Our training institute enters an indoor harvest contest in which a robot finds artificial fruit and picks it unaided. We need a small wheeled fruit-picking robot that students can build and repair themselves.

1. Quantity: one robot a year.
2. Course: a black line on a dry, flat floor with seams up to 2 mm high. It must drive at 0.5 m/s and turn on the spot within a 700 mm circle.
3. Boards up to 400 mm high stand on the right of the line. They carry square markers, which the robot must read while driving under strong lamps overhead.
4. Fruit: 60 mm wide, up to 80 mm tall, up to 50 g. Each hangs with its middle 130 to 200 mm above the floor and 50 mm in front of a board. The wire lets go at a 2 N pull. A kerb keeps the robot's base at least 100 mm short of the fruit's middle.
5. Size when driving: at most 550 mm long, 400 mm wide and 600 mm high. Mass: at most 3.5 kg, since one student carries it.
6. Power: one hour at an average of 20 W from a 10.8 V battery pack.
7. Safety: one stop button cuts the power to everything that moves but leaves the computer running. Releasing it must start nothing. Without power, whatever is fully raised must take at least one second to come down.
8. Display: use our 7-inch touch module (board 165 x 120 mm, holes 157 x 112 mm), readable by a person walking behind.
9. The computer's memory card must be changeable between runs without dismantling anything.
10. Cost: at most 700 euros for bought parts, material and outside work. No tooling.

**Design reasoning**

**What the course asks**

The fruit sets the arm and the lane sets the base. Fruit middles lie between 130 and 200 mm, and the kerb holds the base 100 mm back, so the hand must work well ahead of the nose. The loads are small: 50 g of fruit and a 2 N tug. That tug acts up to 200 mm above the floor, though, which is 0.4 N m trying to tip a light robot forward.

**A base that turns in place**

Car-type steering cannot turn on the spot. Four driven wheels can, but they scrub and need two more motors. I take two driven 65 mm wheels and let the rest roll on balls. Because the whole base can face a board, the arm needs no turntable.

At the 3.5 kg limit, 1 m/s² takes 3.5 N, or 0.057 N m per wheel at a 32.5 mm radius. Each 37 mm gearmotor is rated for 0.10 N m and stalls at 0.40. It turns 1,550 degrees a second, which is 0.88 m/s. Half the limit weight, 17 N, acts 18.5 mm outside the gearbox boss and bends the 6 mm shaft to about 15 MPa, so the shaft can carry the wheel directly. A brass hexagon coupler joins the two.

Two ball casters stand 110 mm behind the axle. I estimate the centre of mass at 16 mm behind the axle and 127 mm up. At 2.5 kg that gives 0.39 N m against tipping forward, just short of the tug, and braking above about 1.2 m/s² would tip the robot too. It needs a front support. A fixed third caster would lift the driven wheels at a seam, so a 10 mm ball 66 mm ahead of the axle hangs 1 mm clear of the floor on a sprung plunger. The spring gives 1.07 N/mm. Compressed by 3 mm when fitted and 6 mm at the stop, it pushes with 3.2 to 6.4 N. On that ball the weight resists with 24.5 N x 82 mm = 2.0 N m.

**Height from a stack of decks**

A single low deck would hold the electronics, but arm, display and stop button would each need a column. Four decks on 60 mm posts give that height directly: drives at the bottom, then battery and motor driver, then arm and computer, then controller and stop button.

The decks are laser-cut acrylic, 5 mm at the bottom and 4 mm above. Aluminium would tolerate rougher tightening, but a loose plug or bare lead could short on it. Acrylic cracks under overtightened screws and threadlocker. Post screws therefore get 0.15 N m, which is about 250 N, or some 11 MPa under a post. Threadlocker stays on the metal joints.

**Reaching and holding the fruit**

A vertical slide would hold its height unpowered, but it needs rails and a screw. Two hinged joints with standard servos cost less. The shoulder is 157 mm high, the link is 100 mm long, and the grip centre lies 98 mm past the wrist. With the hand level, the grip centre covers 118 to 228 mm.

At full stretch the fruit takes 0.10 N m. The hand (about 0.08 kg) and the link with its servo (about 0.11 kg) bring the shoulder to some 0.28 N m. The tug, acting at most 43 mm above the shoulder, adds 0.09. The servo is rated for 0.54 N m and stalls at 1.08. The wrist needs about 0.12 N m from the same servo. At both joints the moving fork sits on the servo horn on one side and on a flanged ball bearing on the other, so the servo shaft is spared the bending.

These servos have no brake. A balance spring would suit only one load, so a one-way rotary damper sits on the shoulder axis. It runs free upward and slows the fall. The arm lands on a rubber bumper on a bent aluminium rest, 14 degrees below level.

Suction would need a pump and a good seal on uneven fruit, so I use two geared fingers and one micro servo. Each finger ends in a cup with one foam pad ahead of the fruit's widest girth and one behind, both turned 33 degrees. A ledge at 26 mm radius reaches in below the widest girth. At rated torque each finger gets 0.085 N m, or 1.6 N at 53 mm. Shape alone then holds 2 x 1.6 x sin 33° = 1.7 N, and 3.5 N at stall. Friction adds to both.

A small camera above the palm looks along the fingers. Its face is 64 mm ahead of the wrist, behind the near side of a gripped fruit at 98 - 30 = 68 mm. With its face at 76 mm it would touch a full oval 80 mm tall before the fruit was seated. With the arm fully raised and the hand at the controller's upper limit, the camera passes the mast by about 9 mm.

**Seeing and being seen**

A webcam sits about 425 mm up on a leaning aluminium strip, looking right and about 14 degrees down. A strip of corrugated cardboard wound with silver tape shades it. The shade can reach over the board during a pick, so its underside is at about 490 mm. The display leans back 21 degrees on two printed wedges. A square tube across the top deck carries the inertial sensor. Reaching past the right tyre, it would catch things first, even fruit, whose near side can be only 100 - 30 = 70 mm from that tyre at the kerb. So it is 148 mm long and ends about 30 mm inside the tyre's outer face.

**Making one robot**

With 700 euros and no tooling, flat pieces are laser-cut, shaped ones printed in PETG, and the square tube and mast foot sawn from stock. Motors, servos, damper, casters, posts and most electronics are bought; the controller sits on a circuit board of our own. Tape holds the webcam and the shade.

**Power and wiring**

The pack holds 10.8 V x 2.5 Ah = 27 Wh. Current passes a 10 A fuse and the main switch to the controller. There a self-holding relay feeds the motor driver and the servo regulator; the computer's supply branches off before it. The stop button opens the relay coil, and only a separate start button pulls it in again.

Most leads rise through openings in the decks, with loops at shoulder and wrist. The main plug's leads are tied to a post so that they stay off the tyre. The two regulators have differently sized keyed plugs, so none fits the wrong socket.

**Building and opening it**

Casters, nose ball, line sensor, drives and wheels go on the bottom deck. The power deck follows with driver and battery. The arm deck is filled on the bench and lowered on. Then come the arm, its damper, the computer bay and the top deck, and last the controller, display, webcam and shade. The controller covers one of the upper post screws, so it comes off first; removing those four screws then frees the top deck once its leads are unplugged. A 26 x 14 mm opening in the bay's right wall reaches the memory card.

**Check against the brief**

- Speed: met, 0.88 m/s against 0.5.
- Line: not shown. Four infrared channels sit 20 mm apart; the line's width must be asked, since a narrow one could slip between them, and following it tested.
- Seams: the caster cups clear the floor by 3 mm. With the nose dipped to its stop, though, the line sensor's screw heads clear it by only about 1.3 mm and would strike a 2 mm seam. The plunger's stroke must come down from 3 mm to 2, which leaves about 2.7 mm; crossing at speed is to be tested.
- Turning circle: met, about 590 of 700 mm, set by the shade.
- Marker reading under the lamps: to be tested.
- Fruit height: met, 118 to 228 mm for 130 to 200.
- Kerb: met. The grip centre is 129 mm ahead of the nose at the highest fruit and 147 mm at the lowest; 100 is needed.
- Board: met. The fingertips pass the fruit's middle by 27 of the 50 mm.
- Fruit size: the cups are shaped for 60 mm. The small camera stands 98 - 30 - 64 = 4 mm behind the fruit's near side, so it clears fruit of any height. Seating a full oval 80 mm tall is to be tested.
- Payload: met at both arm joints, with 0.28 + 0.09 = 0.37 N m at the shoulder and 0.12 at the wrist, each rated for 0.54.
- 2 N pull: to be tested. At rated torque it relies partly on friction.
- Size: met, about 456 x 210 x 518 mm within 550 x 400 x 600.
- Mass: estimated at 2.5 kg, to be weighed.
- Running time: met, 27 Wh / 20 W = 1.35 h against 1 h.
- Stop and restart: met by the relay circuit.
- Descent without power: not met. At the shoulder I expect about 70 degrees a second with a fruit, or 1.2 s over the 84 degree range, still to be tested, but nothing slows the hand at the wrist. Before release the wrist needs a damper too. Its torque and its seat beside the fork have to be worked out, and the shoulder's 1.2 s again with the added weight.
- Display: the module fits; reading it from behind is to be tested.
- Memory card: met, through the 26 x 14 mm opening in the bay; the card ends 5 mm inside the wall's outer face.
- Building and repair by students: the main joints are screwed, but a trial build has to show it.
- Cost: not costed. Printing, laser cutting, hobby servos and the cardboard shade serve it, but parts, material and outside work must be priced against the 700 euros before release.

Some weak spots remain. The wrist has no damper, so the hand can drop by itself. Only the controller's limits keep the hand off the mast, and off the floor when the nose dips; they have to be proved over the whole shoulder range first. Hard braking rocks the robot onto its nose ball, so the controller must brake below the 1.2 m/s² found above. The wrist damper and the plunger's shorter stroke aren't in the model yet.

design.py (build123d, millimetres) builds the pieces and their assembly, and ends with product, the parts list, where each made piece names the folder of its shop programs. Its other words: bodies: what moves as one, the first standing still; joins: how the copies of a body hold; joints: a tree, each at 0 in the pose drawn; stops: copies that meet at the end of a range; couples: gears, screws, belts and cables; rolls: how it runs on the floor; springs: their two ends; cables: drawn only; order: each copy with the way it comes from, and how far; show: about six seconds of the product at work; along: threaded on before the wire is fixed; yearly: how many are made in a year; spec: the ratings, loads, sizes and flows of such a product; drives: what moves each axis; tools: tool points with their payload. Part 1 of 4:

FILE: design.py
"""Fruit-picking contest robot: two driven wheels, four decks, a servo arm with a gripper, a display and a camera mast.

Forward is -x, the robot's left is -y, and the origin lies on the floor under the middle of the axle.
"""
from math import acos, copysign, cos, pi, radians, sin, tan

from build123d import *


# ---------------------------------------------------------------- Fasteners and fits
M3, M3_CLEAR, M3_WIDE, M25_CLEAR = 3, 3.4, 3.6, 2.9
NUT_FLATS, NUT_HEIGHT, NUT_COLLAR = 5.5, 2.4, 1.6
HEAD_FLANGE_D, NUT_FLANGE = 6.9, (8, 0.5)  # flanges of the deck bolts and their nuts
POST_SCREW_LENGTH, POST_WASHERS = 12, ((7, 0.5), (5.6, 0.6))  # its captive plain washer and spring washer
INSERT_D, INSERT_LENGTH, INSERT_HOLE_DEPTH = 4, 5.7, 7.5  # heat-set M3 insert
PILOT_29, PILOT_22, PILOT_DEPTH = 2.5, 1.9, 9  # for thread-forming screws of 2.9 and 2.2
HEAD_ROOM_D = 6.5  # hole that passes an M3 head
LEAD_IN, EDGE_BREAK, DRILL_POINT = 0.5, 0.3, 118
M3_CLOSE, PLAY, PRESS = 3.2, 0.4, 0.06  # close hole; room round a bought part in its seat; grip of a socket on its plug
BOARD_T = 1.6
TAPE_T = 0.5

# ---------------------------------------------------------------- Decks and posts
BASE_Z, BASE_T, DECK_T = 10, 5, 4
POST_LENGTH, POST_FLATS, POST_THREAD = 60, 6, 8
SPACER_LENGTH, SPACER_FLATS = 10, 5
BASE_TOP = BASE_Z + BASE_T
POWER_Z = BASE_TOP + POST_LENGTH
POWER_TOP = POWER_Z + DECK_T
ARM_DECK_Z = POWER_TOP + POST_LENGTH
ARM_DECK_TOP = ARM_DECK_Z + DECK_T
TOP_Z = ARM_DECK_TOP + POST_LENGTH
TOP_TOP = TOP_Z + DECK_T
DECK_HALF, DECK_FRONT, DECK_CORNER = 64, -65, 8
POWER_REAR, ARM_DECK_REAR, TOP_REAR = 111, 123, 98
NOTCH_X, NOTCH_HALF = -44, 34  # room for the arm
TOP_FRONT = [(-2, -DECK_HALF), (-31, -4), (-31, 32), (-14, DECK_HALF)]
NOSE_X, NOSE_WIDTH, NOSE_HALF, TONGUE_HALF = -88, 18, 58, 24
TONGUE_ROOT, AXLE_BAY, BASE_HALF, BASE_CORNER = -58, 32, 70, 6
WAIST_FROM, WAIST_TO, WAIST_HALF = 55, 75, 52
CASTER_X, CASTER_Y, LOBE_R, TAIL_X = 110, 52, 22, 100


def pairs(*spots):
    """Each spot on the left and on the right."""
    return [(x, side * y) for x, y in spots for side in (-1, 1)]


def corners(x, y, length, width):
    """Four spots on a rectangle about x, y."""
    return [(x + i * length / 2, y + j * width / 2) for i in (-1, 1) for j in (-1, 1)]


LOWER_POSTS = pairs((93, 58), (-36, 30))
MIDDLE_POSTS = pairs((103, 58), (-4, 56))
UPPER_POSTS = pairs((87, 53), (11, 53))
POWER_WAY = (6, 0, 22, 36)  # cable way: x, y, length, width
ARM_DECK_WAY = (14, 0, 16, 72)
SIDE_WAY = (-4, -42, 9, 14)
TOP_WAY = (16, -19, 52, 15)
REAR_WAY = (76, -32, 14, 20)
SENSOR_WAY = (NOSE_X, 0, 8, 19)
WAY_CORNER = 3

# ---------------------------------------------------------------- Wheels and their drives
WHEEL_D, WHEEL_WIDTH, TRACK = 65, 26, 184
RIM_D, RIM_BORE, SPOKES, TREAD_BLOCKS = 50, 44, 5, 24
AXLE_Z = WHEEL_D / 2
MOTOR_FACE_Y = 67
GEARBOX_D, GEARBOX_LENGTH, CAN_D, CAN_LENGTH, ENCODER_LENGTH = 36.8, 22, 34.8, 30, 12.5  # 37 mm gearmotor
SHAFT_OFFSET, BOSS_D, BOSS_LENGTH, FACE_CIRCLE, FACE_THREAD = 7, 12, 6.5, 31, 4
SHAFT_D, SHAFT_FLAT, SHAFT_END, FLAT_LENGTH = 6, 2.4, 22, 12
FACE_HOLES = [(FACE_CIRCLE / 2 * cos(radians(a)), SHAFT_OFFSET + FACE_CIRCLE / 2 * sin(radians(a))) for a in range(0, 360, 60)]
BRACKET_T, BRACKET_BEND_R, BRACKET_WIDTH, BRACKET_FOOT, BRACKET_CROWN, BRACKET_CORNER = 2, 2, 56, 36, 20, 3
BRACKET_HOLES = [(side * 23, -back) for back in (12, 28) for side in (-1, 1)]
COUPLER_FLATS, COUPLER_LENGTH, COUPLER_START, COUPLER_BORE_DEPTH = 12, 22, 7, 15.5  # 12 mm wheel hexagon
COUPLER_DRILL_D, COUPLER_DRILL_DEPTH, SHAFT_PLAY = 5.8, 16, 0.03
SET_SCREW_AT, SET_SCREW_LENGTH, WHEEL_THREAD = 6, 4, 4
HUB_FLOOR, HUB_SOCKET, HUB_D = 2, 5, 17
HUB_Z = MOTOR_FACE_Y + COUPLER_START + COUPLER_LENGTH - TRACK / 2
BALL_D, CASTER_CUP_D, CASTER_PITCH, CASTER_FLANGE_T, CASTER_TURN = 12, 18, 29, 1, 70
NOSE_BALL_X, NOSE_BALL_D, NOSE_BALL_LIFT, NOSE_STROKE = -66, 10, 1, 3
NOSE_CUP_D, NOSE_CUP_HEIGHT, NOSE_STUD_D, NOSE_STUD_LENGTH = 16, 23, 5, 25  # ball unit with an M5 stud, from the foot of its ball
NOSE_SPRING_D, NOSE_WIRE, NOSE_COILS, NOSE_FITTED, NOSE_FREE = 10, 0.8, 5, 12, 15
GUIDE_D, GUIDE_SPIGOT_D, GUIDE_ROOF, GUIDE_PITCH, GUIDE_LUG = 22, 20, 3, 34, 9
NOSE_SEAT = NOSE_BALL_LIFT + NOSE_CUP_HEIGHT - BASE_TOP
GUIDE_HEIGHT = NOSE_SEAT + NOSE_FITTED + GUIDE_ROOF
GUIDE_HOLES = pairs((0, GUIDE_PITCH / 2))
SENSOR_PITCH, SENSOR_PLUG, SENSOR_EYE = 100, (7, 16), (3, 4, 1.5)  # line sensor strip

# ---------------------------------------------------------------- Arm
SHOULDER_X, SHOULDER_Z, LINK_LENGTH = -47, 157, 100
SHOULDER_POSE, WRIST_POSE = -14, 2
SHOULDER_RANGE, WRIST_RANGE, GRIP_RANGE = (SHOULDER_POSE, 70), (-60, 60), (0, 60)  # the arm is parked on its rest
ARM_HALF, FORK_INSIDE, CHEEK_T, FORK_THROAT, BRIDGE_T, ARM_WALL, ARM_FLOOR = 12, 26, 5, 24, 4, 3, 2
FORK_OUTSIDE = FORK_INSIDE + CHEEK_T
SERVO_LENGTH, SERVO_WIDTH, SERVO_BELOW, SERVO_ABOVE, SERVO_CENTRE = 40.6, 20, 27, 10, 10  # standard servo
LUG_SPAN, LUG_T, LUG_PITCH, LUG_ROWS = 54, 2.5, 48, 10
SPLINE_D, SPLINE_TEETH, SPLINE_END = 5.9, 25, 16
HORN_D, HORN_T, HORN_FACE, HORN_CIRCLE = 20, 2.5, 17.5, 14
HORN_RIM, SEAT_PLAY = 1.4, 0.2  # height of the half-round seat that centres a fork on its horn; play of horn and servo in their seats
SEAT_Y = HORN_FACE - FORK_INSIDE
FORK_FLOAT = 1  # the horn locates a fork along its axis; the other cheek is free by this much each way
CRADLE_LENGTH, CRADLE_INSIDE, CRADLE_BACK = 57, 19, FORK_INSIDE - FORK_FLOAT
CRADLE_FRONT, CRADLE_REAR = SERVO_CENTRE - CRADLE_LENGTH / 2, SERVO_CENTRE + CRADLE_LENGTH / 2
BEARING_BORE, BEARING_D, BEARING_WIDTH, BEARING_FLANGE_D, BEARING_FLANGE_T = 4, 10, 4, 11.6, 0.8  # flanged bearing MF104 in a seat reamed H7
JOURNAL_LENGTH, JOURNAL_THREAD, JOURNAL_HEAD = BEARING_WIDTH + 2 * FORK_FLOAT, 4, (6, 3)  # shoulder screw
THROAT_CHAMFER, TROUGH_CORNER = 1, 2
LEAD_WAY, FLOOR_WAY = ((-17, 0), (8, CRADLE_INSIDE), (ARM_DECK_TOP - SHOULDER_Z, ARM_HALF)), (-40, 5, 16, 24)  # for the servos' leads
LUG_HOLES = corners(SERVO_CENTRE, 0, LUG_PITCH, LUG_ROWS)
HORN_HOLES = [(HORN_CIRCLE / 2 * cos(radians(a)), HORN_CIRCLE / 2 * sin(radians(a))) for a in range(45, 360, 90)]
NECK_X, FLAG_X, FLAG_Z = -50, -53, -3
TIE_X, TIE_WIDTH, TIE_LEAD = -60.5, 2.5, (4, ARM_HALF + 2)  # the hand camera's lead passes the tie at this y and z
FOOT_FROM, FOOT_TO, FOOT_HALF, FOOT_T, FOOT_CORNER = 15, 44, 35, 3.2, 4
FOOT_HOLES = pairs((21, 30), (39, 30))
# The arm has no brake. A one-way rotary damper on the shoulder's axis runs free as it rises, and without power lets it sink at about 70 deg/s with a fruit and 40 without
DAMPER_D, DAMPER_HEIGHT, DAMPER_PITCH = 25, 11, 40
DAMPER_SHAFT_D, DAMPER_FLATS, DAMPER_NECK, DAMPER_PLAY = 6, 4, 1.5, 0.1
DAMPER_HUB_FLATS, DAMPER_HUB_LENGTH, DAMPER_BOSS_D, DAMPER_SOCKET = 13, 10, 22, (35, 40)  # the hub floats in a hexagon socket of the link, between these y
STAND_T, STAND_EAR, STAND_WINDOW, STAND_WEB = 6, 5, 17, 4  # the shoulder bracket's wall that carries the damper
STAND_FACE = DAMPER_SOCKET[1] + FORK_FLOAT + STAND_T
# It settles on a springy rest at the low end of its range, where the paddles clear the floor by 4 at any angle of wrist and fingers
REST_Y, REST_WIDTH, REST_T, REST_BEND_R, REST_LEG, REST_CORNER = 24, 22, 3, 4, 46, 3
BUMPER_AT, BUMPER_D, BUMPER_T = (-53, 20), 10, 3  # under the link
REST_SLOPE, REST_Z = -SHOULDER_RANGE[0], ARM_DECK_Z - REST_T - SHOULDER_Z
REST_BEND_X = (ARM_HALF + BUMPER_T + REST_T + REST_BEND_R + (REST_Z - REST_BEND_R) * cos(radians(REST_SLOPE))) / sin(radians(REST_SLOPE))
REST_BOLTS = FOOT_HOLES[1::2]

# ---------------------------------------------------------------- Gripper
GEAR_MODULE, GEAR_TEETH, PRESSURE_ANGLE, BACKLASH = 1.5, 18, 20, 0.4
GEAR_SPREAD = 0.2  # added to the centre distance of printed gears
PIVOT_X, PIVOT_Y = -44, (GEAR_MODULE * GEAR_TEETH + GEAR_SPREAD) / 2
PALM_FRONT, PALM_HALF, PALM_WAIST_X, PALM_FLOOR, PALM_WALL, PALM_LOW, PALM_CORNER = -67, 23, -36, 4, 2, -4, 8
PALM_TOP = PALM_FLOOR - ARM_HALF
MICRO_LENGTH, MICRO_WIDTH, MICRO_CENTRE, MICRO_PITCH, MICRO_SPAN = 23, 12, 5.5, 28, 32  # micro servo
MICRO_BACK, MICRO_SPLINE_D, MICRO_SPLINE_END, MICRO_HORN_FACE = 18.5, 4.8, 11, 12
MICRO_HUB_D, MICRO_ARM, MICRO_ARM_WIDTH, HORN_PLAY = 7, 15, 4.5, 0.15
MICRO_HOLES = [(MICRO_CENTRE + side * MICRO_PITCH / 2, 0) for side in (-1, 1)]
FINGER_Z, FINGER_T, FINGER_PLAY = 3, 6, 0.2
SHANK_WIDTH, SHANK_LENGTH, SHANK_ANGLE = 8, 42, 167
# Each paddle is a cup: one pad lies before the fruit's widest girth and one behind it, and a ledge goes under it
FRUIT_D, GRIP_X, GRIP_Z, GRIP_ANGLE = 60, -98, -15, 14
PAD_LENGTH, PAD_HEIGHT, PAD_T, PAD_CORNER, PAD_Z, PAD_SQUEEZE = 16, 22, 3, 3, 15, 1
CUP_ANGLE, CUP_BLEND, CUP_END, CUP_FACE = 33, 18, PAD_LENGTH / 2 + 1, FRUIT_D / 2 - PAD_SQUEEZE + PAD_T
LEDGE_R, LEDGE_T = 26, 1
PADDLE_HEIGHT, PADDLE_T, PADDLE_EDGE = 35, 3, 1.4
FINGER_BORE, FINGER_HUB_D, WASHER_T, PIVOT_NUT_POCKET = 5, 10, 0.5, 1  # the bore is reamed
SLEEVE_D, SLEEVE_BORE, SLEEVE_FLANGE_D, SLEEVE_FLANGE_T = FINGER_BORE - 0.1, 3.1, 9.5, 1
SLEEVE_LENGTH = FINGER_Z + FINGER_PLAY - PALM_TOP - SLEEVE_FLANGE_T
FINGER_HUB = SLEEVE_LENGTH - 2 * FINGER_PLAY
MICRO_BOSS_D, MICRO_BOSS_TOP = 6, -4.4
HORN_SEAT = FINGER_Z + ARM_HALF - MICRO_HORN_FACE
POD_X, POD_Z, POD_D = -53, 17, 25  # the camera's face stays behind the near side of a gripped fruit
POD_POST_X, POD_POST_D, POD_SEAT = -59, 9, -1
POD_STEM = (POD_POST_X - POD_X, 0)

# ---------------------------------------------------------------- Computer bay and electrics
BAY_FRONT, BAY_REAR, BAY_HALF, BAY_WALL, BAY_CORNER = 2, 96, 62, 2, 8
BAY_HEIGHT = POST_LENGTH - PLAY  # the posts, not the bay, carry the top deck
WINDOW_FROM, WINDOW_TO, WINDOW_HEIGHT, WINDOW_CORNER = 48, 80, 48, 6
RIB_WIDTH, RIB_PITCH = 4, 8
BAY_BOSS_AT, BAY_BOSS_D = (2, 30), 18
COLLAR_SIZE, COLLAR_CORNER, COLLAR_LENGTH, COLLAR_SHIFT = 15, 7, 10, 1  # round the posts
GUARD_FRONT, GUARD_CHAMFER = -22, 10
FRONT_GATE, REAR_GATE, REAR_GATE_Y = (20, 42), (34, 42), 36
CARD_GATE = (26, 14)  # a finger's way to the computer's memory card
VENTS, VENT_PITCH, VENT_LENGTH, VENT_WIDTH, VENT_Z = 7, 8, 15, 3, 25
SWITCH_X, SWITCH_Z, SWITCH_HOLE = 40, 45, (12.9, 19.2)  # cut-out of a 21 x 15 snap-in rocker switch
COMPUTER_X, COMPUTER_Y, COMPUTER_SIZE, COMPUTER_LIFT = 54, 12, (56, 85), 6
COMPUTER_HOLES = corners(0, 10, 49, 58)  # Raspberry Pi pattern
USB_X, USB_Z, USB_TONGUE, USB_GRIP = (1, 19), (4, 12.5), (12, 4.5, 8), (14, 7, 15)  # USB-A sockets and plugs
SIDE_PORTS, SIDE_TONGUE, SIDE_GRIP = (31, 3), (7, 2.4, 5), (11, 6, 8)  # USB-C and micro HDMI
BATTERY_X, BATTERY_SIZE = 61, (61.6, 88.6, 24)  # three-cell pack
BATTERY_PAD = (50, 70, 2)
BATTERY_Z = POWER_TOP + BATTERY_PAD[2]
STRAP_X, STRAP_WIDTH, STRAP_T = 39, 12, 1.5
STRAP_SLOTS = pairs((STRAP_X, BATTERY_SIZE[1] / 2 + STRAP_T / 2))
DRIVER_X, DRIVER_Y, DRIVER_SIZE = -40, -34, 43
DRIVER_HOLES = corners(0, 0, 37, 37)
# The two step-down modules differ in deck, case and pitch of their ears
REGULATOR_X, REGULATOR_Y, REGULATOR_PORT_Z = -36, 49, 9.5
REGULATORS = {"Servo regulator": ((32, 24, 17), 42), "Computer regulator": ((28, 22, 17), 38)}
# Module, place, width and height of each keyed socket: every plug is too wide or too high for the other three
REGULATOR_PORTS = {"Input plug": ("Servo regulator", -8, 8.5, 6.5), "Output plug": ("Servo regulator", 7, 12, 4.5),
                   "Computer input plug": ("Computer regulator", -7, 7, 8), "Computer output plug": ("Computer regulator", 5.5, 10, 5.5)}
KEYED_TONGUE, KEYED_GRIP, PLUG_KEY = 7, 5, (3, 1.2)  # lengths of these plugs, and their rib
FUSE_AT, FUSE_SIZE, FUSE_PITCH = (21, -56), (24, 12, 18), 32
EAR_T = 2
CONTROLLER_X, CONTROLLER_Y, CONTROLLER_SIZE, CONTROLLER_CORNER = 17, 31, (54, 78), 2
CONTROLLER_HOLES = corners(0, 0.5, 45, 49)
# The controller's keyed power connectors, all unlike, and its sockets, by the middle of each
TERMINAL_Y, TERMINAL_PITCH, TERMINAL_HEIGHT = -33, 5, 10
TERMINALS = {"6 V in": -18, "computer supply": -6, "battery": 6, "drive supply": 19}
SOCKETS = {"shoulder": (-21.5, -16.5), "wrist": (-21.5, -9.5), "gripper": (-21.5, -2.5), "stop": (-10, -2), "inertial sensor": (-19, 7.5),
           "line sensor": (-17, 14.5), "left encoder": (22, -13), "right encoder": (22, -1.5), "driver": (22, 14)}
NANO_AT, NANO_USB = (7.5, 11.5), (35, 7)
STOP_AT, STOP_HOLE, STOP_HEAD_D, STOP_COLLAR, STOP_HEIGHT = (26, -42), 16.2, 24, 19, 39  # 16 mm panel switch
STOP_TAG_Y, STOP_TAG_Z = 4, -29
XT60_SIZE, XT60_PITCH = (24, 16, 8), 7.2  # mated
XT60_SEAM, XT60_NOSE, XT60_WALL = 4, 7.5, 0.8
CAP_END, CAP_TAB_T = 2.5, 3  # closed end and pull tab of the charge lead's cap
LEAD_TIE_AT, POWER_LEAD_D = (*MIDDLE_POSTS[2], 114), 2.5

# ---------------------------------------------------------------- Display
DISPLAY_X, DISPLAY_LEAN = 125, 21
CASE_WIDTH, CASE_HEIGHT, CASE_DEPTH, CASE_WALL, CASE_CORNER, BEZEL_T, BEZEL_CHAMFER = 200, 127, 25, 2, 3, 4, 0.8
SCREEN, GLASS, GLASS_T = (154, 86), (165, 100), 5  # 7-inch panel
PANEL_SIZE, PANEL_Z, PANEL_BOSS_D, CORNER_BOSS = (165, 120), 18, 8, 12
PANEL_HOLES = corners(0, 0, 157, 112)
BEZEL_HOLES = corners(0, 0, 187, 114)
HDMI_Y, TOUCH_Y, HDMI_TONGUE, HDMI_GRIP = 20, -2, (14, 4.5, 9), (20, 10.5, 12)  # HDMI-A and USB-C at the panel's right edge
SOCKET_WALL = 0.8
CASE_GATE_X, CASE_GATE_Y, CASE_PAD_T = 76, (-18, 40), 4  # the plugs are worked through this notch in the case's back and right side
WEDGE_Y, WEDGE_T, WEDGE_FRONT, WEDGE_RISE, WEDGE_TOE = 36, 14, 98, 52, 6
WEDGE_FEET, WEDGE_BOLTS = (103, 116), (18, 44)

# ---------------------------------------------------------------- Bars
BAR_SIZE, BAR_LENGTH, BAR_START, BAR_SKEW, BAR_WALL = 20, 148, (48, -74), 6, 1.5  # ends inside the right tyre's outer face
BAR_BOLTS = (26, 130)
PLUG_T = 2
GYRO_AT, GYRO_SIZE = 106, (18, 30, 14)

# ---------------------------------------------------------------- Mast, webcam and shade
MAST_X, MAST_WIDTH, MAST_T, MAST_BEND_R = -22, 15, 3, 4
MAST_LEAN, MAST_KINK, MAST_RETURN, MAST_HEIGHT, MAST_TAB = 15, 234, 10, 286, 45
MAST_NECK, MAST_BLEND = 10, 20
MAST_BOLTS, MAST_TIES = (11, 24), (34, 42)
ANGLE_X, ANGLE_SIZE, ANGLE_T, ANGLE_LENGTH = -25, 30, 3, 28
ANGLE_HOLES = [(x, 20) for x in (0, 9)]
WEBCAM_AT, WEBCAM_ROLL, CLIP_FOLD = 200, 25, 70
WEBCAM_PAN, WEBCAM_DIP = 90, 15  # the lens looks to the right and down, at the wall with its markers and fruit
WEBCAM_HEAD, WEBCAM_HEAD_X = (14, 22, 64), -41
CLIP_FROM, CLIP_TO, CLIP_WIDTH, CLIP_T, CLIP_TAIL = -30, 27, 33, 6, 42
KNUCKLE_D, KNUCKLE_LENGTH = 8, 22
SHADE_SIZE, SHADE_OFFSET, SHADE_TILT, SHADE_TAPE, SHADE_CORNER = (340, 90, 5), -35, 13, 62, 1
FACING_STRIPS, FACING_SEAM = 7, (0.8, 0.2)


def mast_lead(height):
    """How far the mast's centre line stands ahead of its foot."""
    return min(height, MAST_KINK) * tan(radians(MAST_LEAN)) - max(height - MAST_KINK, 0) * tan(radians(MAST_RETURN))


# ---------------------------------------------------------------- Frames
UP, DOWN, FORE, AFT, LEFT, RIGHT = (0, 0, 1), (0, 0, -1), (-1, 0, 0), (1, 0, 0), (0, -1, 0), (0, 1, 0)
MOTORS = [Location(Plane((0, side * MOTOR_FACE_Y, AXLE_Z), x_dir=(-side, 0, 0), z_dir=(0, side, 0))) for side in (-1, 1)]
BRACKETS = [Location((0, side * (MOTOR_FACE_Y + BRACKET_T), BASE_TOP), (0, 0, 90 - side * 90)) for side in (-1, 1)]
COUPLERS = [motor * Pos(0, 0, COUPLER_START) for motor in MOTORS]
WHEELS = [motor * Pos(0, 0, TRACK / 2 - MOTOR_FACE_Y) for motor in MOTORS]
CASTERS = [Location((CASTER_X, side * CASTER_Y, BASE_Z), (0, 0, side * CASTER_TURN)) for side in (-1, 1)]
NOSE_GUIDE = Pos(NOSE_BALL_X, 0, BASE_TOP)
NOSE_BALL_AT = (NOSE_BALL_X, 0, NOSE_BALL_LIFT + NOSE_BALL_D / 2)
SHOULDER = Pos(SHOULDER_X, 0, SHOULDER_Z)
REST = SHOULDER * Pos(REST_BEND_X, REST_Y, REST_Z)
BUMPER = SHOULDER * Rot(0, -REST_SLOPE, 0) * Location((*BUMPER_AT, -ARM_HALF - BUMPER_T), (180, 0, 0))
LINK = SHOULDER * Rot(0, SHOULDER_POSE, 0)
WRIST = LINK * Pos(-LINK_LENGTH, 0, 0)
HAND = WRIST * Rot(0, WRIST_POSE, 0)
SERVO_SEAT = Location(Plane((0, SEAT_Y, 0), x_dir=AFT, z_dir=LEFT))
DAMPER_SEAT = Location(Plane((0, STAND_FACE, 0), x_dir=AFT, z_dir=RIGHT))
MICRO = HAND * Location((PIVOT_X, -PIVOT_Y, -ARM_HALF), (0, 180, 0))
DRIVEN, IDLER = (HAND * Location((PIVOT_X, side * PIVOT_Y, FINGER_Z), (180, 0, 0)) for side in (-1, 1))
COMPUTER = Pos(COMPUTER_X, COMPUTER_Y, ARM_DECK_TOP + COMPUTER_LIFT)
USB_PLUGS = [COMPUTER * Pos(x, -COMPUTER_SIZE[1] / 2 - 2, BOARD_T + z) for x in USB_X for z in USB_Z]
SIDE_PLUGS = [COMPUTER * Location((-COMPUTER_SIZE[0] / 2 - 1, y, BOARD_T + 2), (0, 0, -90)) for y in SIDE_PORTS]
REGULATOR_SEATS = {"Servo regulator": Location((REGULATOR_X, -REGULATOR_Y, ARM_DECK_Z), (180, 0, 0)), "Computer regulator": Pos(REGULATOR_X, REGULATOR_Y, POWER_TOP)}
REGULATOR_PLUGS = {name: REGULATOR_SEATS[module] * Pos(x, -REGULATORS[module][0][1] / 2, REGULATOR_PORT_Z) for name, (module, x, _, _) in REGULATOR_PORTS.items()}
DRIVER = Pos(DRIVER_X, DRIVER_Y, POWER_TOP + SPACER_LENGTH)
CONTROLLER = Pos(CONTROLLER_X, CONTROLLER_Y, TOP_TOP + SPACER_LENGTH)
SWITCH = Location(Plane((SWITCH_X, BAY_HALF, ARM_DECK_TOP + SWITCH_Z), x_dir=UP, z_dir=RIGHT))
DISPLAY_NORMAL = (cos(radians(DISPLAY_LEAN)), 0, sin(radians(DISPLAY_LEAN)))
DISPLAY = Location(Plane((DISPLAY_X, 0, ARM_DECK_TOP), x_dir=RIGHT, z_dir=DISPLAY_NORMAL))
HDMI_PLUG, TOUCH_PLUG = (DISPLAY * Location((PANEL_SIZE[0] / 2, y, PANEL_Z - SOCKET_WALL - tongue[1] / 2), (0, 0, 90)) for y, tongue in ((HDMI_Y, HDMI_TONGUE), (TOUCH_Y, SIDE_TONGUE)))
WEDGES = [Location(Plane((DISPLAY_X, side * WEDGE_Y, ARM_DECK_TOP), x_dir=AFT, z_dir=LEFT)) for side in (-1, 1)]
BAR = Location((*BAR_START, TOP_TOP + BAR_SIZE / 2), (0, 0, -BAR_SKEW))
MAST = Location(Plane((MAST_X, -MAST_T / 2, TOP_TOP), x_dir=FORE, z_dir=RIGHT))
ANGLE = Pos(ANGLE_X, MAST_T / 2, TOP_TOP)
WEBCAM = Location((MAST_X - mast_lead(WEBCAM_AT), -MAST_T / 2, TOP_TOP + WEBCAM_AT), (0, WEBCAM_ROLL, 0))
SHADE = Location((MAST_X - mast_lead(MAST_HEIGHT), MAST_T / 2 + MAST_BEND_R, TOP_TOP + MAST_HEIGHT), (SHADE_TILT, 0, 0)) * Pos(0, 0, MAST_BEND_R)
MAIN_PLUG = Location((-4, -70, 78), (0, 32, 0))  # hangs on its leads, high enough to clear the tyre and to let both halves be taken in hand
CHARGE_PLUG = Location((66, -69, 69), (0, 22, 0))
BALANCE_PLUG = Location((73, -76, 54), (0, 25, 0))


def spot(frame, x=0, y=0, z=0):
    """A point of a frame, in the frame that holds it."""
    return tuple((frame * Pos(x, y, z)).position)


def way(frame, direction):
    """A direction of a frame, in the frame that holds it."""
    return tuple((frame * Pos(*direction)).position - frame.position)


def plan(frame, spots):
    """Spots of a frame, seen from above."""
    return [spot(frame, *s)[:2] for s in spots]


def ears(x, y, pitch):
    return [(x + side * pitch / 2, y) for side in (-1, 1)]


BRACKET_SPOTS = [s for bracket in BRACKETS for s in plan(bracket, BRACKET_HOLES)]
CASTER_SPOTS = [s for caster in CASTERS for s in plan(caster, ears(0, 0, CASTER_PITCH))]
GUIDE_SPOTS = plan(NOSE_GUIDE, GUIDE_HOLES)
SENSOR_SPOTS = pairs((NOSE_X, SENSOR_PITCH / 2))
DRIVER_SPOTS = plan(DRIVER, DRIVER_HOLES)
FUSE_SPOTS = ears(*FUSE_AT, FUSE_PITCH)
REGULATOR_SPOTS = {name: plan(REGULATOR_SEATS[name], ears(0, 0, pitch)) for name, (_, pitch) in REGULATORS.items()}
DAMPER_HOLES = ears(0, 0, DAMPER_PITCH)
SHOULDER_SPOTS = plan(SHOULDER, FOOT_HOLES)
REST_SPOTS = plan(SHOULDER, REST_BOLTS)
COMPUTER_SPOTS = plan(COMPUTER, COMPUTER_HOLES)
WEDGE_SPOTS = pairs(*[(x, WEDGE_Y) for x in WEDGE_FEET])
CONTROLLER_SPOTS = plan(CONTROLLER, CONTROLLER_HOLES)
BAR_SPOTS = plan(BAR, [(0, s) for s in BAR_BOLTS])
ANGLE_SPOTS = plan(ANGLE, ANGLE_HOLES)
CASE_HOLES = [(side * WEDGE_Y, v) for v in WEDGE_BOLTS for side in (-1, 1)]
MAST_HOLES = [(mast_lead(h), h) for h in MAST_BOLTS]
UPRIGHT_HOLES = [(MAST_X - ANGLE_X - lead, h) for lead, h in MAST_HOLES]

# ---------------------------------------------------------------- Features used throughout
CUT = Mode.SUBTRACT
ON_BASE = (Align.CENTER, Align.CENTER, Align.MIN)


def block(x, y, z, mode=Mode.ADD):
    """A block between three pairs of limits."""
    with Locations((sum(x) / 2, sum(y) / 2, sum(z) / 2)):
        Box(abs(x[1] - x[0]), abs(y[1] - y[0]), abs(z[1] - z[0]), mode=mode)


def rounds(d, z, spots=((0, 0),), mode=Mode.ADD):
    """Round bosses or holes along z, between two heights."""
    with Locations(*[(x, y, min(z)) for x, y in spots]):
        Cylinder(d / 2, abs(z[1] - z[0]), align=ON_BASE, mode=mode)


def cross_rounds(d, y, spots=((0, 0),), mode=Mode.ADD):
    """Round bosses or holes along y, at spots in x and z."""
    with Locations(*[(x, sum(y) / 2, z) for x, z in spots]):
        Cylinder(d / 2, abs(y[1] - y[0]), rotation=(90, 0, 0), mode=mode)


def span(length, middle=0):
    return middle - length / 2, middle + length / 2


def hexagon(flats, plane):
    with BuildSketch(plane) as sketch:
        RegularPolygon(flats / 2, 6, major_radius=False)
    return sketch.sketch


def serration(d, teeth, plane):
    """A servo spline."""
    with BuildSketch(plane) as sketch:
        Polygon(*[((d / 2 - 0.3 * (k % 2)) * cos(k * pi / teeth), (d / 2 - 0.3 * (k % 2)) * sin(k * pi / teeth)) for k in range(2 * teeth)], align=None)
    return sketch.sketch


def lathe_profile(*points):
    """Half a section in radius and height."""
    with BuildSketch(Plane.XZ) as sketch:
        Polygon(*points, align=None)
    return sketch.sketch


def both_sides(half):
    """A closed outline from its right half, front to rear."""
    return [(x, -y) for x, y in half] + half[::-1]


def insert_holes(*mouths):
    """Blind holes with a lead-in for heat-set inserts; each mouth's z points out of the piece."""
    r = INSERT_D / 2
    profile = lathe_profile((0, 0), (0, -INSERT_HOLE_DEPTH), (r, -INSERT_HOLE_DEPTH), (r, -EDGE_BREAK), (r + EDGE_BREAK, 0))
    hole = revolve(profile, mode=Mode.PRIVATE)
    with Locations(*mouths):
        add(hole, mode=CUT)


def cable_way(x, y, length, width):
    with Locations((x, y)):
        RectangleRounded(length, width, WAY_CORNER, mode=CUT)


def screw_holes(spots, d=M3_CLEAR):
    with Locations(*spots):
        Circle(d / 2, mode=CUT)


# ================================================================ Decks
def make_bottom_deck():
    nose_front, nose_rear = span(NOSE_WIDTH, NOSE_X)
    with BuildPart() as deck:
        with BuildSketch() as outline:
            Polygon(*both_sides([(nose_front, NOSE_HALF), (nose_rear, NOSE_HALF), (nose_rear, TONGUE_HALF), (TONGUE_ROOT, TONGUE_HALF),
                                 (-AXLE_BAY, BASE_HALF), (AXLE_BAY, BASE_HALF), (WAIST_FROM, WAIST_HALF), (WAIST_TO, WAIST_HALF),
                                 (TAIL_X, BASE_HALF)]), align=None)
            with Locations(*pairs((CASTER_X, CASTER_Y))):
                Circle(LOBE_R)
            fillet(outline.vertices().filter_by(lambda v: v.X < CASTER_X - LOBE_R or abs(v.Y) < CASTER_Y and v.X < CASTER_X), BASE_CORNER)
            screw_holes(LOWER_POSTS + BRACKET_SPOTS + CASTER_SPOTS + GUIDE_SPOTS + SENSOR_SPOTS, M3_WIDE)
            screw_holes(pairs((CASTER_X, CASTER_Y)), CASTER_CUP_D + PLAY)
            screw_holes([(NOSE_BALL_X, 0)], GUIDE_SPIGOT_D + PLAY)
            cable_way(*SENSOR_WAY)
        extrude(amount=BASE_T)
    return deck.part


def make_power_deck():
    with BuildPart() as deck:
        with BuildSketch():
            with Locations(((DECK_FRONT + POWER_REAR) / 2, 0)):
                RectangleRounded(POWER_REAR - DECK_FRONT, 2 * DECK_HALF, DECK_CORNER)
            screw_holes(LOWER_POSTS + MIDDLE_POSTS + DRIVER_SPOTS + FUSE_SPOTS + REGULATOR_SPOTS["Computer regulator"])
            cable_way(*POWER_WAY)
            with Locations(*STRAP_SLOTS):
                SlotOverall(STRAP_WIDTH + DECK_T, DECK_T, mode=CUT)
        extrude(amount=DECK_T)
    return deck.part


def make_arm_deck():
    with BuildPart() as deck:
        with BuildSketch() as outline:
            Polygon(*both_sides([(NOTCH_X, NOTCH_HALF), (DECK_FRONT, NOTCH_HALF), (DECK_FRONT, DECK_HALF), (ARM_DECK_REAR, DECK_HALF)]), align=None)
            fillet(outline.vertices(), DECK_CORNER / 2)
            screw_holes(MIDDLE_POSTS + UPPER_POSTS + REGULATOR_SPOTS["Servo regulator"] + SHOULDER_SPOTS + WEDGE_SPOTS)
            screw_holes(COMPUTER_SPOTS, M25_CLEAR)
            cable_way(*ARM_DECK_WAY)
            cable_way(*SIDE_WAY)
        extrude(amount=DECK_T)
    return deck.part


def make_top_deck():
    with BuildPart() as deck:
        with BuildSketch() as outline:
            Polygon(*pairs((TOP_REAR, DECK_HALF)), *TOP_FRONT[::-1], align=None)
            fillet(outline.vertices(), DECK_CORNER)
            screw_holes(UPPER_POSTS + CONTROLLER_SPOTS + BAR_SPOTS + ANGLE_SPOTS)
            screw_holes([STOP_AT], STOP_HOLE)
            cable_way(*TOP_WAY)
            cable_way(*REAR_WAY)
        extrude(amount=DECK_T)
    return deck.part


def make_computer_bay():
    """Four walls round the computer, located on the posts by corner collars and shut in by two decks."""
    length, middle = BAY_REAR - BAY_FRONT, (BAY_FRONT + BAY_REAR) / 2
    with BuildPart() as bay:
        with BuildSketch():
            with Locations((middle, 0)):
                RectangleRounded(length, 2 * BAY_HALF, BAY_CORNER)
                RectangleRounded(length - 2 * BAY_WALL, 2 * (BAY_HALF - BAY_WALL), BAY_CORNER - BAY_WALL, mode=CUT)
        extrude(amount=BAY_HEIGHT)
        with BuildSketch(Plane.XY.offset(BAY_HEIGHT)):
            with Locations(*[(x + copysign(COLLAR_SHIFT, x - middle), y + copysign(COLLAR_SHIFT, y)) for x, y in UPPER_POSTS]):
                RectangleRounded(COLLAR_SIZE, COLLAR_SIZE, COLLAR_CORNER)
            screw_holes(UPPER_POSTS, POST_FLATS / cos(radians(30)) + PLAY)
        extrude(amount=-COLLAR_LENGTH)
        with BuildSketch(*[Plane.XZ.offset(side * (BAY_HALF - BAY_WALL / 2)) for side in (-1, 1)]) as guard:  # guards beside the shoulder
            Polygon((GUARD_FRONT, 0), (BAY_FRONT + BAY_CORNER, 0), (BAY_FRONT + BAY_CORNER, BAY_HEIGHT), (GUARD_FRONT, BAY_HEIGHT), align=None)
            chamfer(guard.vertices().group_by(Axis.X)[0].sort_by(Axis.Y)[-1], GUARD_CHAMFER)
        extrude(amount=BAY_WALL / 2, both=True)
        block((BAY_FRONT, BAY_FRONT + BAY_WALL), span(FRONT_GATE[0]), (0, FRONT_GATE[1]), CUT)
        for x in (WINDOW_FROM, WINDOW_FROM - RIB_PITCH):  # ribs beside the port window
            block((x - RIB_WIDTH, x), (-DECK_HALF, -BAY_HALF), (0, BAY_HEIGHT))
        with Locations(Plane.XZ.offset(BAY_HALF)), Locations(BAY_BOSS_AT):  # round boss on the left guard
            Cone(BAY_BOSS_D / 2, BAY_BOSS_D / 2 - BAY_WALL, BAY_WALL, align=ON_BASE)
        with BuildSketch(Plane.XZ.offset(BAY_HALF)) as window:
            with Locations((WINDOW_FROM, 0)):
                Rectangle(WINDOW_TO - WINDOW_FROM, WINDOW_HEIGHT, align=Align.MIN)
            fillet(window.vertices().group_by(Axis.Y)[-1], WINDOW_CORNER)
        extrude(amount=-BAY_WALL, mode=CUT)
        block((BAY_REAR - BAY_WALL, BAY_REAR), span(REAR_GATE[0], REAR_GATE_Y), (0, REAR_GATE[1]), CUT)
        block(span(CARD_GATE[0], COMPUTER_X), (BAY_HALF - BAY_WALL, BAY_HALF), (0, CARD_GATE[1]), CUT)
        with BuildSketch(Plane.XZ.offset(-BAY_HALF)):
            with Locations((SWITCH_X, SWITCH_Z)):
                Rectangle(*SWITCH_HOLE)
            with Locations((middle, VENT_Z)), GridLocations(VENT_PITCH, 0, VENTS, 1):
                SlotOverall(VENT_LENGTH, VENT_WIDTH, rotation=90)
        extrude(amount=BAY_WALL, mode=CUT)
    return bay.part


# ================================================================ Wheel drive
def bracket_upright(plane, foot):
    """The motor's face plate from the height foot up, with the axle at the origin."""
    with BuildSketch(plane) as sketch:
        with Locations((0, foot)):
            Rectangle(BRACKET_WIDTH, SHAFT_OFFSET + BRACKET_CROWN - foot, align=(Align.CENTER, Align.MIN))
        fillet(sketch.vertices().group_by(Axis.Y)[-1], BRACKET_CROWN)
        screw_holes(FACE_HOLES[:4])
        screw_holes([(0, 0)], BOSS_D + PLAY)
    return sketch.sketch


def bracket_foot():
    with BuildSketch() as sketch:
        with Locations((0, -BRACKET_T - BRACKET_BEND_R)):
            Rectangle(BRACKET_WIDTH, BRACKET_FOOT - BRACKET_T - BRACKET_BEND_R, align=(Align.CENTER, Align.MAX))
        fillet(sketch.vertices().group_by(Axis.Y)[0], BRACKET_CORNER)
        screw_holes(BRACKET_HOLES)
    return sketch.sketch


def make_motor_bracket():
    outer = BRACKET_T + BRACKET_BEND_R
    with BuildPart() as bracket:
        extrude(bracket_foot(), BRACKET_T)
        with BuildSketch(Plane.YZ):
            with Locations((-outer, outer)):
                Circle(outer)
                Circle(BRACKET_BEND_R, mode=CUT)
                Rectangle(outer, outer, align=(Align.MIN, Align.MAX), mode=Mode.INTERSECT)
        extrude(amount=BRACKET_WIDTH / 2, both=True)
        extrude(bracket_upright(Plane((0, 0, AXLE_Z - BASE_TOP), x_dir=AFT, z_dir=LEFT), outer + BASE_TOP - AXLE_Z), BRACKET_T)
    return bracket.part


def make_coupler():
    """12 mm wheel hexagon on the 6 mm flatted shaft."""
    flat, corner = COUPLER_FLATS / 2, COUPLER_FLATS / 2 + 1
    bore, drilled, tapped = SHAFT_D / 2, COUPLER_DRILL_D / 2, WHEEL_THREAD / 2
    with BuildPart() as coupler:
        extrude(hexagon(COUPLER_FLATS, Plane.XY), COUPLER_LENGTH)
        revolve(lathe_profile((0, 0), (flat, 0), (corner, 1), (corner, COUPLER_LENGTH - 1), (flat, COUPLER_LENGTH), (0, COUPLER_LENGTH)), mode=Mode.INTERSECT)
        revolve(lathe_profile((0, 0), (bore + LEAD_IN, 0), (bore, LEAD_IN), (bore, COUPLER_BORE_DEPTH), (drilled, COUPLER_BORE_DEPTH), (drilled, COUPLER_DRILL_DEPTH),
                              (0, COUPLER_DRILL_DEPTH + drilled / tan(radians(DRILL_POINT / 2)))), mode=CUT)
        revolve(lathe_profile((0, 0), (tapped, 0), (tapped, COUPLER_LENGTH - EDGE_BREAK), (tapped + EDGE_BREAK, COUPLER_LENGTH), (0, COUPLER_LENGTH)), mode=CUT)
        cross_rounds(M3, (0, flat), [(0, SET_SCREW_AT)], CUT)
    return coupler.part


def make_gearmotor():
    """Gearbox and motor can; the output shaft lies on z, the face at z = 0."""
    centre = [(0, SHAFT_OFFSET)]
    with BuildPart() as motor:
        rounds(GEARBOX_D, (-GEARBOX_LENGTH, 0), centre)
        chamfer(motor.edges().filter_by(GeomType.CIRCLE), LEAD_IN)
        rounds(CAN_D, (-GEARBOX_LENGTH - CAN_LENGTH, -GEARBOX_LENGTH), centre)
        rounds(BOSS_D, (-GEARBOX_LENGTH - CAN_LENGTH - 3, -GEARBOX_LENGTH), centre)
        rounds(BOSS_D, (0, BOSS_LENGTH))
        chamfer(motor.edges().sort_by(Axis.Z)[-1], 1)
        rounds(SHAFT_D + SHAFT_PLAY, (-10, BOSS_LENGTH), mode=CUT)
        rounds(M3, (-FACE_THREAD, 0), FACE_HOLES, CUT)
    return motor.part


def make_encoder():
    """Cap over the magnet disc and Hall sensors, with the six-pole socket on top."""
    rear = -GEARBOX_LENGTH - CAN_LENGTH - ENCODER_LENGTH
    with BuildPart() as cap:
        rounds(CAN_D, (rear, rear + ENCODER_LENGTH), [(0, SHAFT_OFFSET)])
        fillet(cap.edges().sort_by(Axis.Z)[0], 2)
        block(span(14), (SHAFT_OFFSET, SHAFT_OFFSET + CAN_D / 2 + 1), (rear + 3, rear + 9))
        rounds(BOSS_D, (rear + ENCODER_LENGTH - 3, rear + ENCODER_LENGTH), [(0, SHAFT_OFFSET)], CUT)
    return cap.part


def make_motor_shaft():
    with BuildPart() as shaft:
        rounds(SHAFT_D - SHAFT_PLAY, (-10, SHAFT_END))
        chamfer(shaft.edges().sort_by(Axis.Z)[-1], LEAD_IN)
        block(span(SHAFT_D), (SHAFT_FLAT, SHAFT_D), (SHAFT_END - FLAT_LENGTH, SHAFT_END), CUT)
    return shaft.part


def make_rim():
    half, hub_face = WHEEL_WIDTH / 2, HUB_Z + HUB_FLOOR
    with BuildPart() as rim:
        revolve(lathe_profile((RIM_BORE / 2, -half), (RIM_D / 2, -half), (RIM_D / 2, half), (RIM_BORE / 2 + 1, half), (RIM_BORE / 2, half - 2)))
        rounds(HUB_D, (HUB_Z - HUB_SOCKET, hub_face))
        with BuildSketch(Plane.XY.offset(hub_face)):
            with PolarLocations((RIM_BORE + HUB_D) / 4 - 0.5, SPOKES, 18), Locations((0, -2.5), (0, 2.5)):
                Rectangle((RIM_BORE - HUB_D) / 2 + 3, 2.5)
        extrude(amount=-4)
        extrude(hexagon(COUPLER_FLATS + 0.1, Plane.XY.offset(HUB_Z - HUB_SOCKET)), HUB_SOCKET, mode=CUT)
        rounds(WHEEL_THREAD + 0.3, (0, half), mode=CUT)
    return rim.part


def make_tyre():
    with BuildPart() as tyre:
        with BuildSketch(Plane.XZ) as section:
            with Locations(((WHEEL_D + RIM_D) / 4, 0)):
                Rectangle((WHEEL_D - RIM_D) / 2, WHEEL_WIDTH)
            fillet(section.vertices().group_by(Axis.X)[-1], 4)
            with Locations((WHEEL_D / 2, -3.5), (WHEEL_D / 2, 3.5)):
                Rectangle(2, 1.5, mode=CUT)
        revolve()
        with PolarLocations(WHEEL_D / 2, TREAD_BLOCKS, 7.5), Locations((0, 0, -9.5), (0, 0, 9.5)):
            Box(3, 1.5, 8, mode=CUT)
    return tyre.part


def make_caster_cup():
    """Flanged ball transfer unit; the flange bears on z = 0."""
    centre, mouth = BALL_D / 2 - BASE_Z, 3 - BASE_Z
    with BuildPart() as cup:
        with BuildSketch():
            SlotOverall(CASTER_PITCH + 8, 10)
            Circle(CASTER_CUP_D / 2 + 4)
            screw_holes(ears(0, 0, CASTER_PITCH))
        extrude(amount=-CASTER_FLANGE_T)
        revolve(lathe_profile((0, mouth), (7, mouth), (CASTER_CUP_D / 2 + 2, -4), (CASTER_CUP_D / 2 + 2, 0), (CASTER_CUP_D / 2, 0),
                              (CASTER_CUP_D / 2, BASE_T), (CASTER_CUP_D / 2 - 2, BASE_T + 2), (0, BASE_T + 2)))
        with Locations((0, 0, centre)):
            Sphere(BALL_D / 2 + 0.04, mode=CUT)
    return cup.part


def make_caster_ball(d=BALL_D):
    with BuildPart() as ball:
        Sphere(d / 2)
    return ball.part


def make_nose_cup():
    """Ball transfer unit with a stud; the ball's centre is the origin. A key in the stud's end holds it while the nut is set."""
    r, top = NOSE_CUP_D / 2, NOSE_CUP_HEIGHT - NOSE_BALL_D / 2
    with BuildPart() as cup:
        revolve(lathe_profile((0, -2), (r - 2, -2), (r, 0), (r, top - LEAD_IN), (r - LEAD_IN, top), (0, top)))
        rounds(NOSE_STUD_D, (top, top + NOSE_STUD_LENGTH))
        chamfer(cup.edges().sort_by(Axis.Z)[-1], LEAD_IN)
        extrude(hexagon(2.5, Plane.XY.offset(top + NOSE_STUD_LENGTH)), -2.5, mode=CUT)
        Sphere(NOSE_BALL_D / 2 + 0.04, mode=CUT)
    return cup.part

def make_nose_guide():
    """Stands on the bottom deck with its spigot in the deck's hole. The ball unit slides in its bore and its roof, between the nut and a shoulder."""
    foot, lug_end = LEAD_IN - BASE_T, (GUIDE_PITCH + GUIDE_LUG) / 2
    spigot, bore, pocket, stud = GUIDE_SPIGOT_D / 2, (NOSE_CUP_D + PLAY) / 2, NOSE_SPRING_D / 2 + PLAY, (NOSE_STUD_D + PLAY) / 2
    shoulder, roof = NOSE_SEAT + NOSE_STROKE, NOSE_SEAT + NOSE_FITTED
    with BuildPart() as guide:
        revolve(lathe_profile((0, foot), (spigot - EDGE_BREAK, foot), (spigot, foot + EDGE_BREAK), (spigot, 0), (GUIDE_D / 2, 0),
                              (GUIDE_D / 2, GUIDE_HEIGHT - LEAD_IN), (GUIDE_D / 2 - LEAD_IN, GUIDE_HEIGHT), (0, GUIDE_HEIGHT)))
        with BuildSketch(Plane.YZ):
            Polygon((-lug_end, 0), (lug_end, 0), (lug_end, GUIDE_LUG), (bore, GUIDE_HEIGHT - LEAD_IN), (-bore, GUIDE_HEIGHT - LEAD_IN), (-lug_end, GUIDE_LUG), align=None)
        extrude(amount=GUIDE_LUG / 2, both=True)
        revolve(lathe_profile((0, foot), (bore + EDGE_BREAK, foot), (bore, foot + EDGE_BREAK), (bore, shoulder), (pocket, shoulder), (pocket, roof),
                              (stud, roof), (stud, GUIDE_HEIGHT), (0, GUIDE_HEIGHT)), mode=CUT)
        insert_holes(*[Plane((x, y, 0), z_dir=DOWN) for x, y in GUIDE_HOLES])
    return guide.part


def make_nose_spring():
    return make_bush(NOSE_SPRING_D - 2 * NOSE_WIRE, NOSE_SPRING_D, (0, NOSE_FITTED))


def make_line_sensor():
    with BuildPart() as strip:
        with BuildSketch():
            RectangleRounded(14, SENSOR_PITCH + 10, 2)
            screw_holes(pairs((0, SENSOR_PITCH / 2)))
        extrude(amount=-BOARD_T)
        with Locations((0, 0, -BOARD_T - SENSOR_EYE[2])), GridLocations(0, SENSOR_PITCH / 5, 1, 4):
            Box(*SENSOR_EYE, align=ON_BASE)
        block(span(SENSOR_PLUG[0]), span(SENSOR_PLUG[1]), (0, 8))
    return strip.part


# ================================================================ Arm
def add_fork():
    """Two cheeks about the y axis and their bridge: the left cheek seats on a servo horn and is bolted to it, the right one holds a flanged bearing."""
    with BuildSketch(Plane.XZ) as side:
        Circle(ARM_HALF)
        Rectangle(FORK_THROAT + BRIDGE_T, 2 * ARM_HALF, align=(Align.MAX, Align.CENTER))
    extrude(side.sketch, FORK_OUTSIDE, both=True)
    with BuildSketch() as throat:
        Polygon(*both_sides([(-FORK_THROAT, FORK_INSIDE - THROAT_CHAMFER), (THROAT_CHAMFER - FORK_THROAT, FORK_INSIDE),
                             (ARM_HALF - 2 * LEAD_IN, FORK_INSIDE), (ARM_HALF, FORK_INSIDE + LEAD_IN)]), align=None)
    extrude(throat.sketch, ARM_HALF, both=True, mode=CUT)
    block((-FORK_THROAT, 0), (-FORK_INSIDE, HORN_RIM - FORK_INSIDE), span(2 * ARM_HALF))
    cross_rounds(HORN_D + SEAT_PLAY, (-FORK_INSIDE, HORN_RIM - FORK_INSIDE), mode=CUT)
    cross_rounds(M3_CLEAR, (-FORK_OUTSIDE, 0), HORN_HOLES, CUT)
    cross_rounds(HEAD_ROOM_D, (-FORK_OUTSIDE, 0), mode=CUT)
    bore, recess, floor = BEARING_D / 2, BEARING_FLANGE_D / 2 + PLAY, FORK_INSIDE + BEARING_WIDTH - BEARING_FLANGE_T
    with BuildSketch() as seat:
        Polygon((0, FORK_INSIDE), (bore, FORK_INSIDE), (bore, floor - EDGE_BREAK), (bore + EDGE_BREAK, floor), (recess, floor), (recess, FORK_OUTSIDE), (0, FORK_OUTSIDE), align=None)
    revolve(seat.sketch, Axis.Y, mode=CUT)


def add_cradle(x, bottom):
    """Seat of a standard servo whose shaft lies on y at x, with the hole for the idler pivot's insert behind it."""
    block((x + CRADLE_FRONT, x + CRADLE_REAR), (SEAT_Y, CRADLE_BACK), (bottom, ARM_HALF))
    length, insert = SERVO_LENGTH + SEAT_PLAY, INSERT_D / 2
    with BuildSketch(Plane.XY.offset(ARM_HALF)) as pocket:
        with Locations((x + SERVO_CENTRE, SEAT_Y)):
            Rectangle(length, CRADLE_INSIDE - SEAT_Y, align=(Align.CENTER, Align.MIN))
            Trapezoid(length + 2 * LEAD_IN, LEAD_IN, 45, align=(Align.CENTER, Align.MIN))
    extrude(pocket.sketch, ARM_FLOOR - 2 * ARM_HALF, mode=CUT)
    block([x + u for u in LEAD_WAY[0]], *LEAD_WAY[1:], CUT)
    cross_rounds(PILOT_29, (SEAT_Y, SEAT_Y + PILOT_DEPTH), [(x + u, v) for u, v in LUG_HOLES], CUT)
    with BuildSketch() as hole:
        Polygon((x, CRADLE_INSIDE), (x + insert, CRADLE_INSIDE), (x + insert, CRADLE_BACK - EDGE_BREAK), (x + insert + EDGE_BREAK, CRADLE_BACK), (x, CRADLE_BACK), align=None)
    revolve(hole.sketch, Axis((x, 0, 0), RIGHT), mode=CUT)


def make_shoulder_bracket():
    """Foot, servo cradle and, beyond the fork's right cheek, the damper's stand; bearing and hub go in through its window."""
    bottom, ear = ARM_DECK_TOP - SHOULDER_Z, DAMPER_PITCH / 2 + STAND_EAR
    with BuildPart() as bracket:
        with BuildSketch(Plane.XY.offset(bottom)) as foot:
            with Locations((FOOT_FROM, -FOOT_HALF)):
                Rectangle(FOOT_TO - FOOT_FROM, FOOT_HALF + STAND_FACE, align=Align.MIN)
            fillet(foot.vertices().group_by(Axis.Y)[0], FOOT_CORNER)
            screw_holes(FOOT_HOLES)
        extrude(amount=FOOT_T)
        add_cradle(0, bottom)
        with BuildSketch(Plane.XZ.offset(-STAND_FACE)):
            Polygon((-ear, bottom), (FOOT_TO, bottom), (FOOT_TO, bottom + FOOT_T), (ear, STAND_EAR), (STAND_WINDOW / 2, ARM_HALF), (-STAND_WINDOW / 2, ARM_HALF),
                    (-ear, STAND_EAR), align=None)
            RegularPolygon(STAND_WINDOW / 2, 6, major_radius=False, mode=CUT)
        extrude(amount=STAND_T)
        block(span(STAND_WEB, sum(x for x, _ in REST_BOLTS) / 2), (CRADLE_BACK, STAND_FACE - STAND_T), (bottom, -STAND_WEB))
        insert_holes(*[DAMPER_SEAT * Pos(*at) for at in DAMPER_HOLES])
    return bracket.part


def two_flats(play=0):
    """Section of the damper's shaft."""
    with BuildSketch() as sketch:
        Circle((DAMPER_SHAFT_D + play) / 2)
        Rectangle(2 * DAMPER_SHAFT_D, DAMPER_FLATS + play, mode=Mode.INTERSECT)
    return sketch.sketch


def make_damper_case():
    """Silicone rotary damper; its ears bear on z = 0 and its shaft points to -z."""
    with BuildPart() as case:
        rounds(DAMPER_D, (0, DAMPER_HEIGHT))
        fillet(case.edges().sort_by(Axis.Z)[-1], 1)
        with BuildSketch():
            SlotCenterToCenter(DAMPER_PITCH, 8)
            screw_holes(DAMPER_HOLES, M3_CLOSE)
        extrude(amount=EAR_T)
        rounds(DAMPER_SHAFT_D + SHAFT_PLAY, (0, DAMPER_HEIGHT - EAR_T), mode=CUT)
    return case.part


def make_damper_shaft():
    with BuildPart() as shaft:
        extrude(two_flats(), -DAMPER_NECK - DAMPER_HUB_LENGTH)
        chamfer(shaft.edges().group_by(Axis.Z)[0], EDGE_BREAK)
        rounds(DAMPER_SHAFT_D, (-DAMPER_NECK, DAMPER_HEIGHT - EAR_T))
    return shaft.part


def make_damper_hub():
    """Takes the damper's torque from the link, and by its play no side load."""
    with BuildPart() as hub:
        extrude(hexagon(DAMPER_HUB_FLATS, Plane.XY), DAMPER_HUB_LENGTH)
        extrude(two_flats(DAMPER_PLAY), DAMPER_HUB_LENGTH, mode=CUT)
        chamfer(hub.edges().group_by(Axis.Z)[0] + hub.edges().group_by(Axis.Z)[-1], EDGE_BREAK)
    return hub.part


def rest_outline(front):
    """The strip in the flat, from x = front to the rear of the shoulder bracket; the bend starts at x = 0."""
    with BuildSketch() as sketch:
        with Locations((front, 0)):
            Rectangle(FOOT_TO - REST_BEND_X - front, REST_WIDTH, align=(Align.MIN, Align.CENTER))
        fillet(sketch.vertices().filter_by(lambda v: abs(v.X) > REST_CORNER), REST_CORNER)
        screw_holes([(x - REST_BEND_X, y - REST_Y) for x, y in REST_BOLTS])
    return sketch.sketch


def make_arm_rest():
    """Bolted under the deck with the shoulder bracket; its leg slopes as the link does at its lowest."""
    hinge = Axis((0, 0, -REST_BEND_R), LEFT)
    with BuildPart() as rest:
        extrude(rest_outline(0), REST_T)
        revolve(rest.faces().sort_by(Axis.X)[0], hinge, REST_SLOPE)
        with BuildSketch(Location(hinge.position, (0, -REST_SLOPE, 0)) * Pos(0, 0, REST_BEND_R)) as leg:
            Rectangle(REST_LEG, REST_WIDTH, align=(Align.MAX, Align.CENTER))
            fillet(leg.vertices().group_by(Axis.X)[0], REST_CORNER)
        extrude(amount=REST_T)
    return rest.part


def make_rest_bumper():
    with BuildPart() as bumper:
        revolve(lathe_profile((0, 0), (0, -BUMPER_T), (0.42 * BUMPER_D, -BUMPER_T), (BUMPER_D / 2, 0)))
    return bumper.part


def make_arm_link():
    bridge, cradle = -FORK_THROAT - BRIDGE_T, CRADLE_REAR - LINK_LENGTH
    with BuildPart() as link:
        add_fork()
        with BuildSketch():
            Polygon((bridge, -FORK_OUTSIDE), (bridge, FORK_OUTSIDE), (NECK_X, CRADLE_BACK), (cradle, CRADLE_BACK), (cradle, SEAT_Y), (NECK_X, SEAT_Y), align=None)
        extrude(amount=ARM_HALF, both=True)
        with BuildSketch(Plane.XY.offset(ARM_HALF)) as trough:
            Polygon((bridge, 2 * ARM_WALL - FORK_OUTSIDE), (bridge, FORK_OUTSIDE - ARM_WALL), (NECK_X, CRADLE_BACK - ARM_WALL), (cradle, CRADLE_BACK - ARM_WALL),
                    (cradle, SEAT_Y + ARM_WALL), (NECK_X + ARM_WALL / 2, SEAT_Y + ARM_WALL), align=None)
            fillet(trough.vertices(), TROUGH_CORNER)
        extrude(amount=ARM_FLOOR - 2 * ARM_HALF, mode=CUT)
        with BuildSketch():
            with Locations(FLOOR_WAY[:2]):
                RectangleRounded(*FLOOR_WAY[2:], WAY_CORNER)
        extrude(amount=-ARM_HALF, mode=CUT)
        add_cradle(-LINK_LENGTH, -ARM_HALF)
        cross_rounds(DAMPER_BOSS_D, (FORK_OUTSIDE, DAMPER_SOCKET[1]))  # boss for the damper's hub, through which the bearing goes in
        cross_rounds(BEARING_FLANGE_D + 2 * PLAY, (FORK_OUTSIDE, DAMPER_SOCKET[1]), mode=CUT)
        extrude(hexagon(DAMPER_HUB_FLATS + PLAY, Plane.XZ.offset(-DAMPER_SOCKET[1])), DAMPER_SOCKET[1] - DAMPER_SOCKET[0], mode=CUT)
        chamfer(link.faces().sort_by(Axis.Y)[-1].edges(), LEAD_IN)
    return link.part
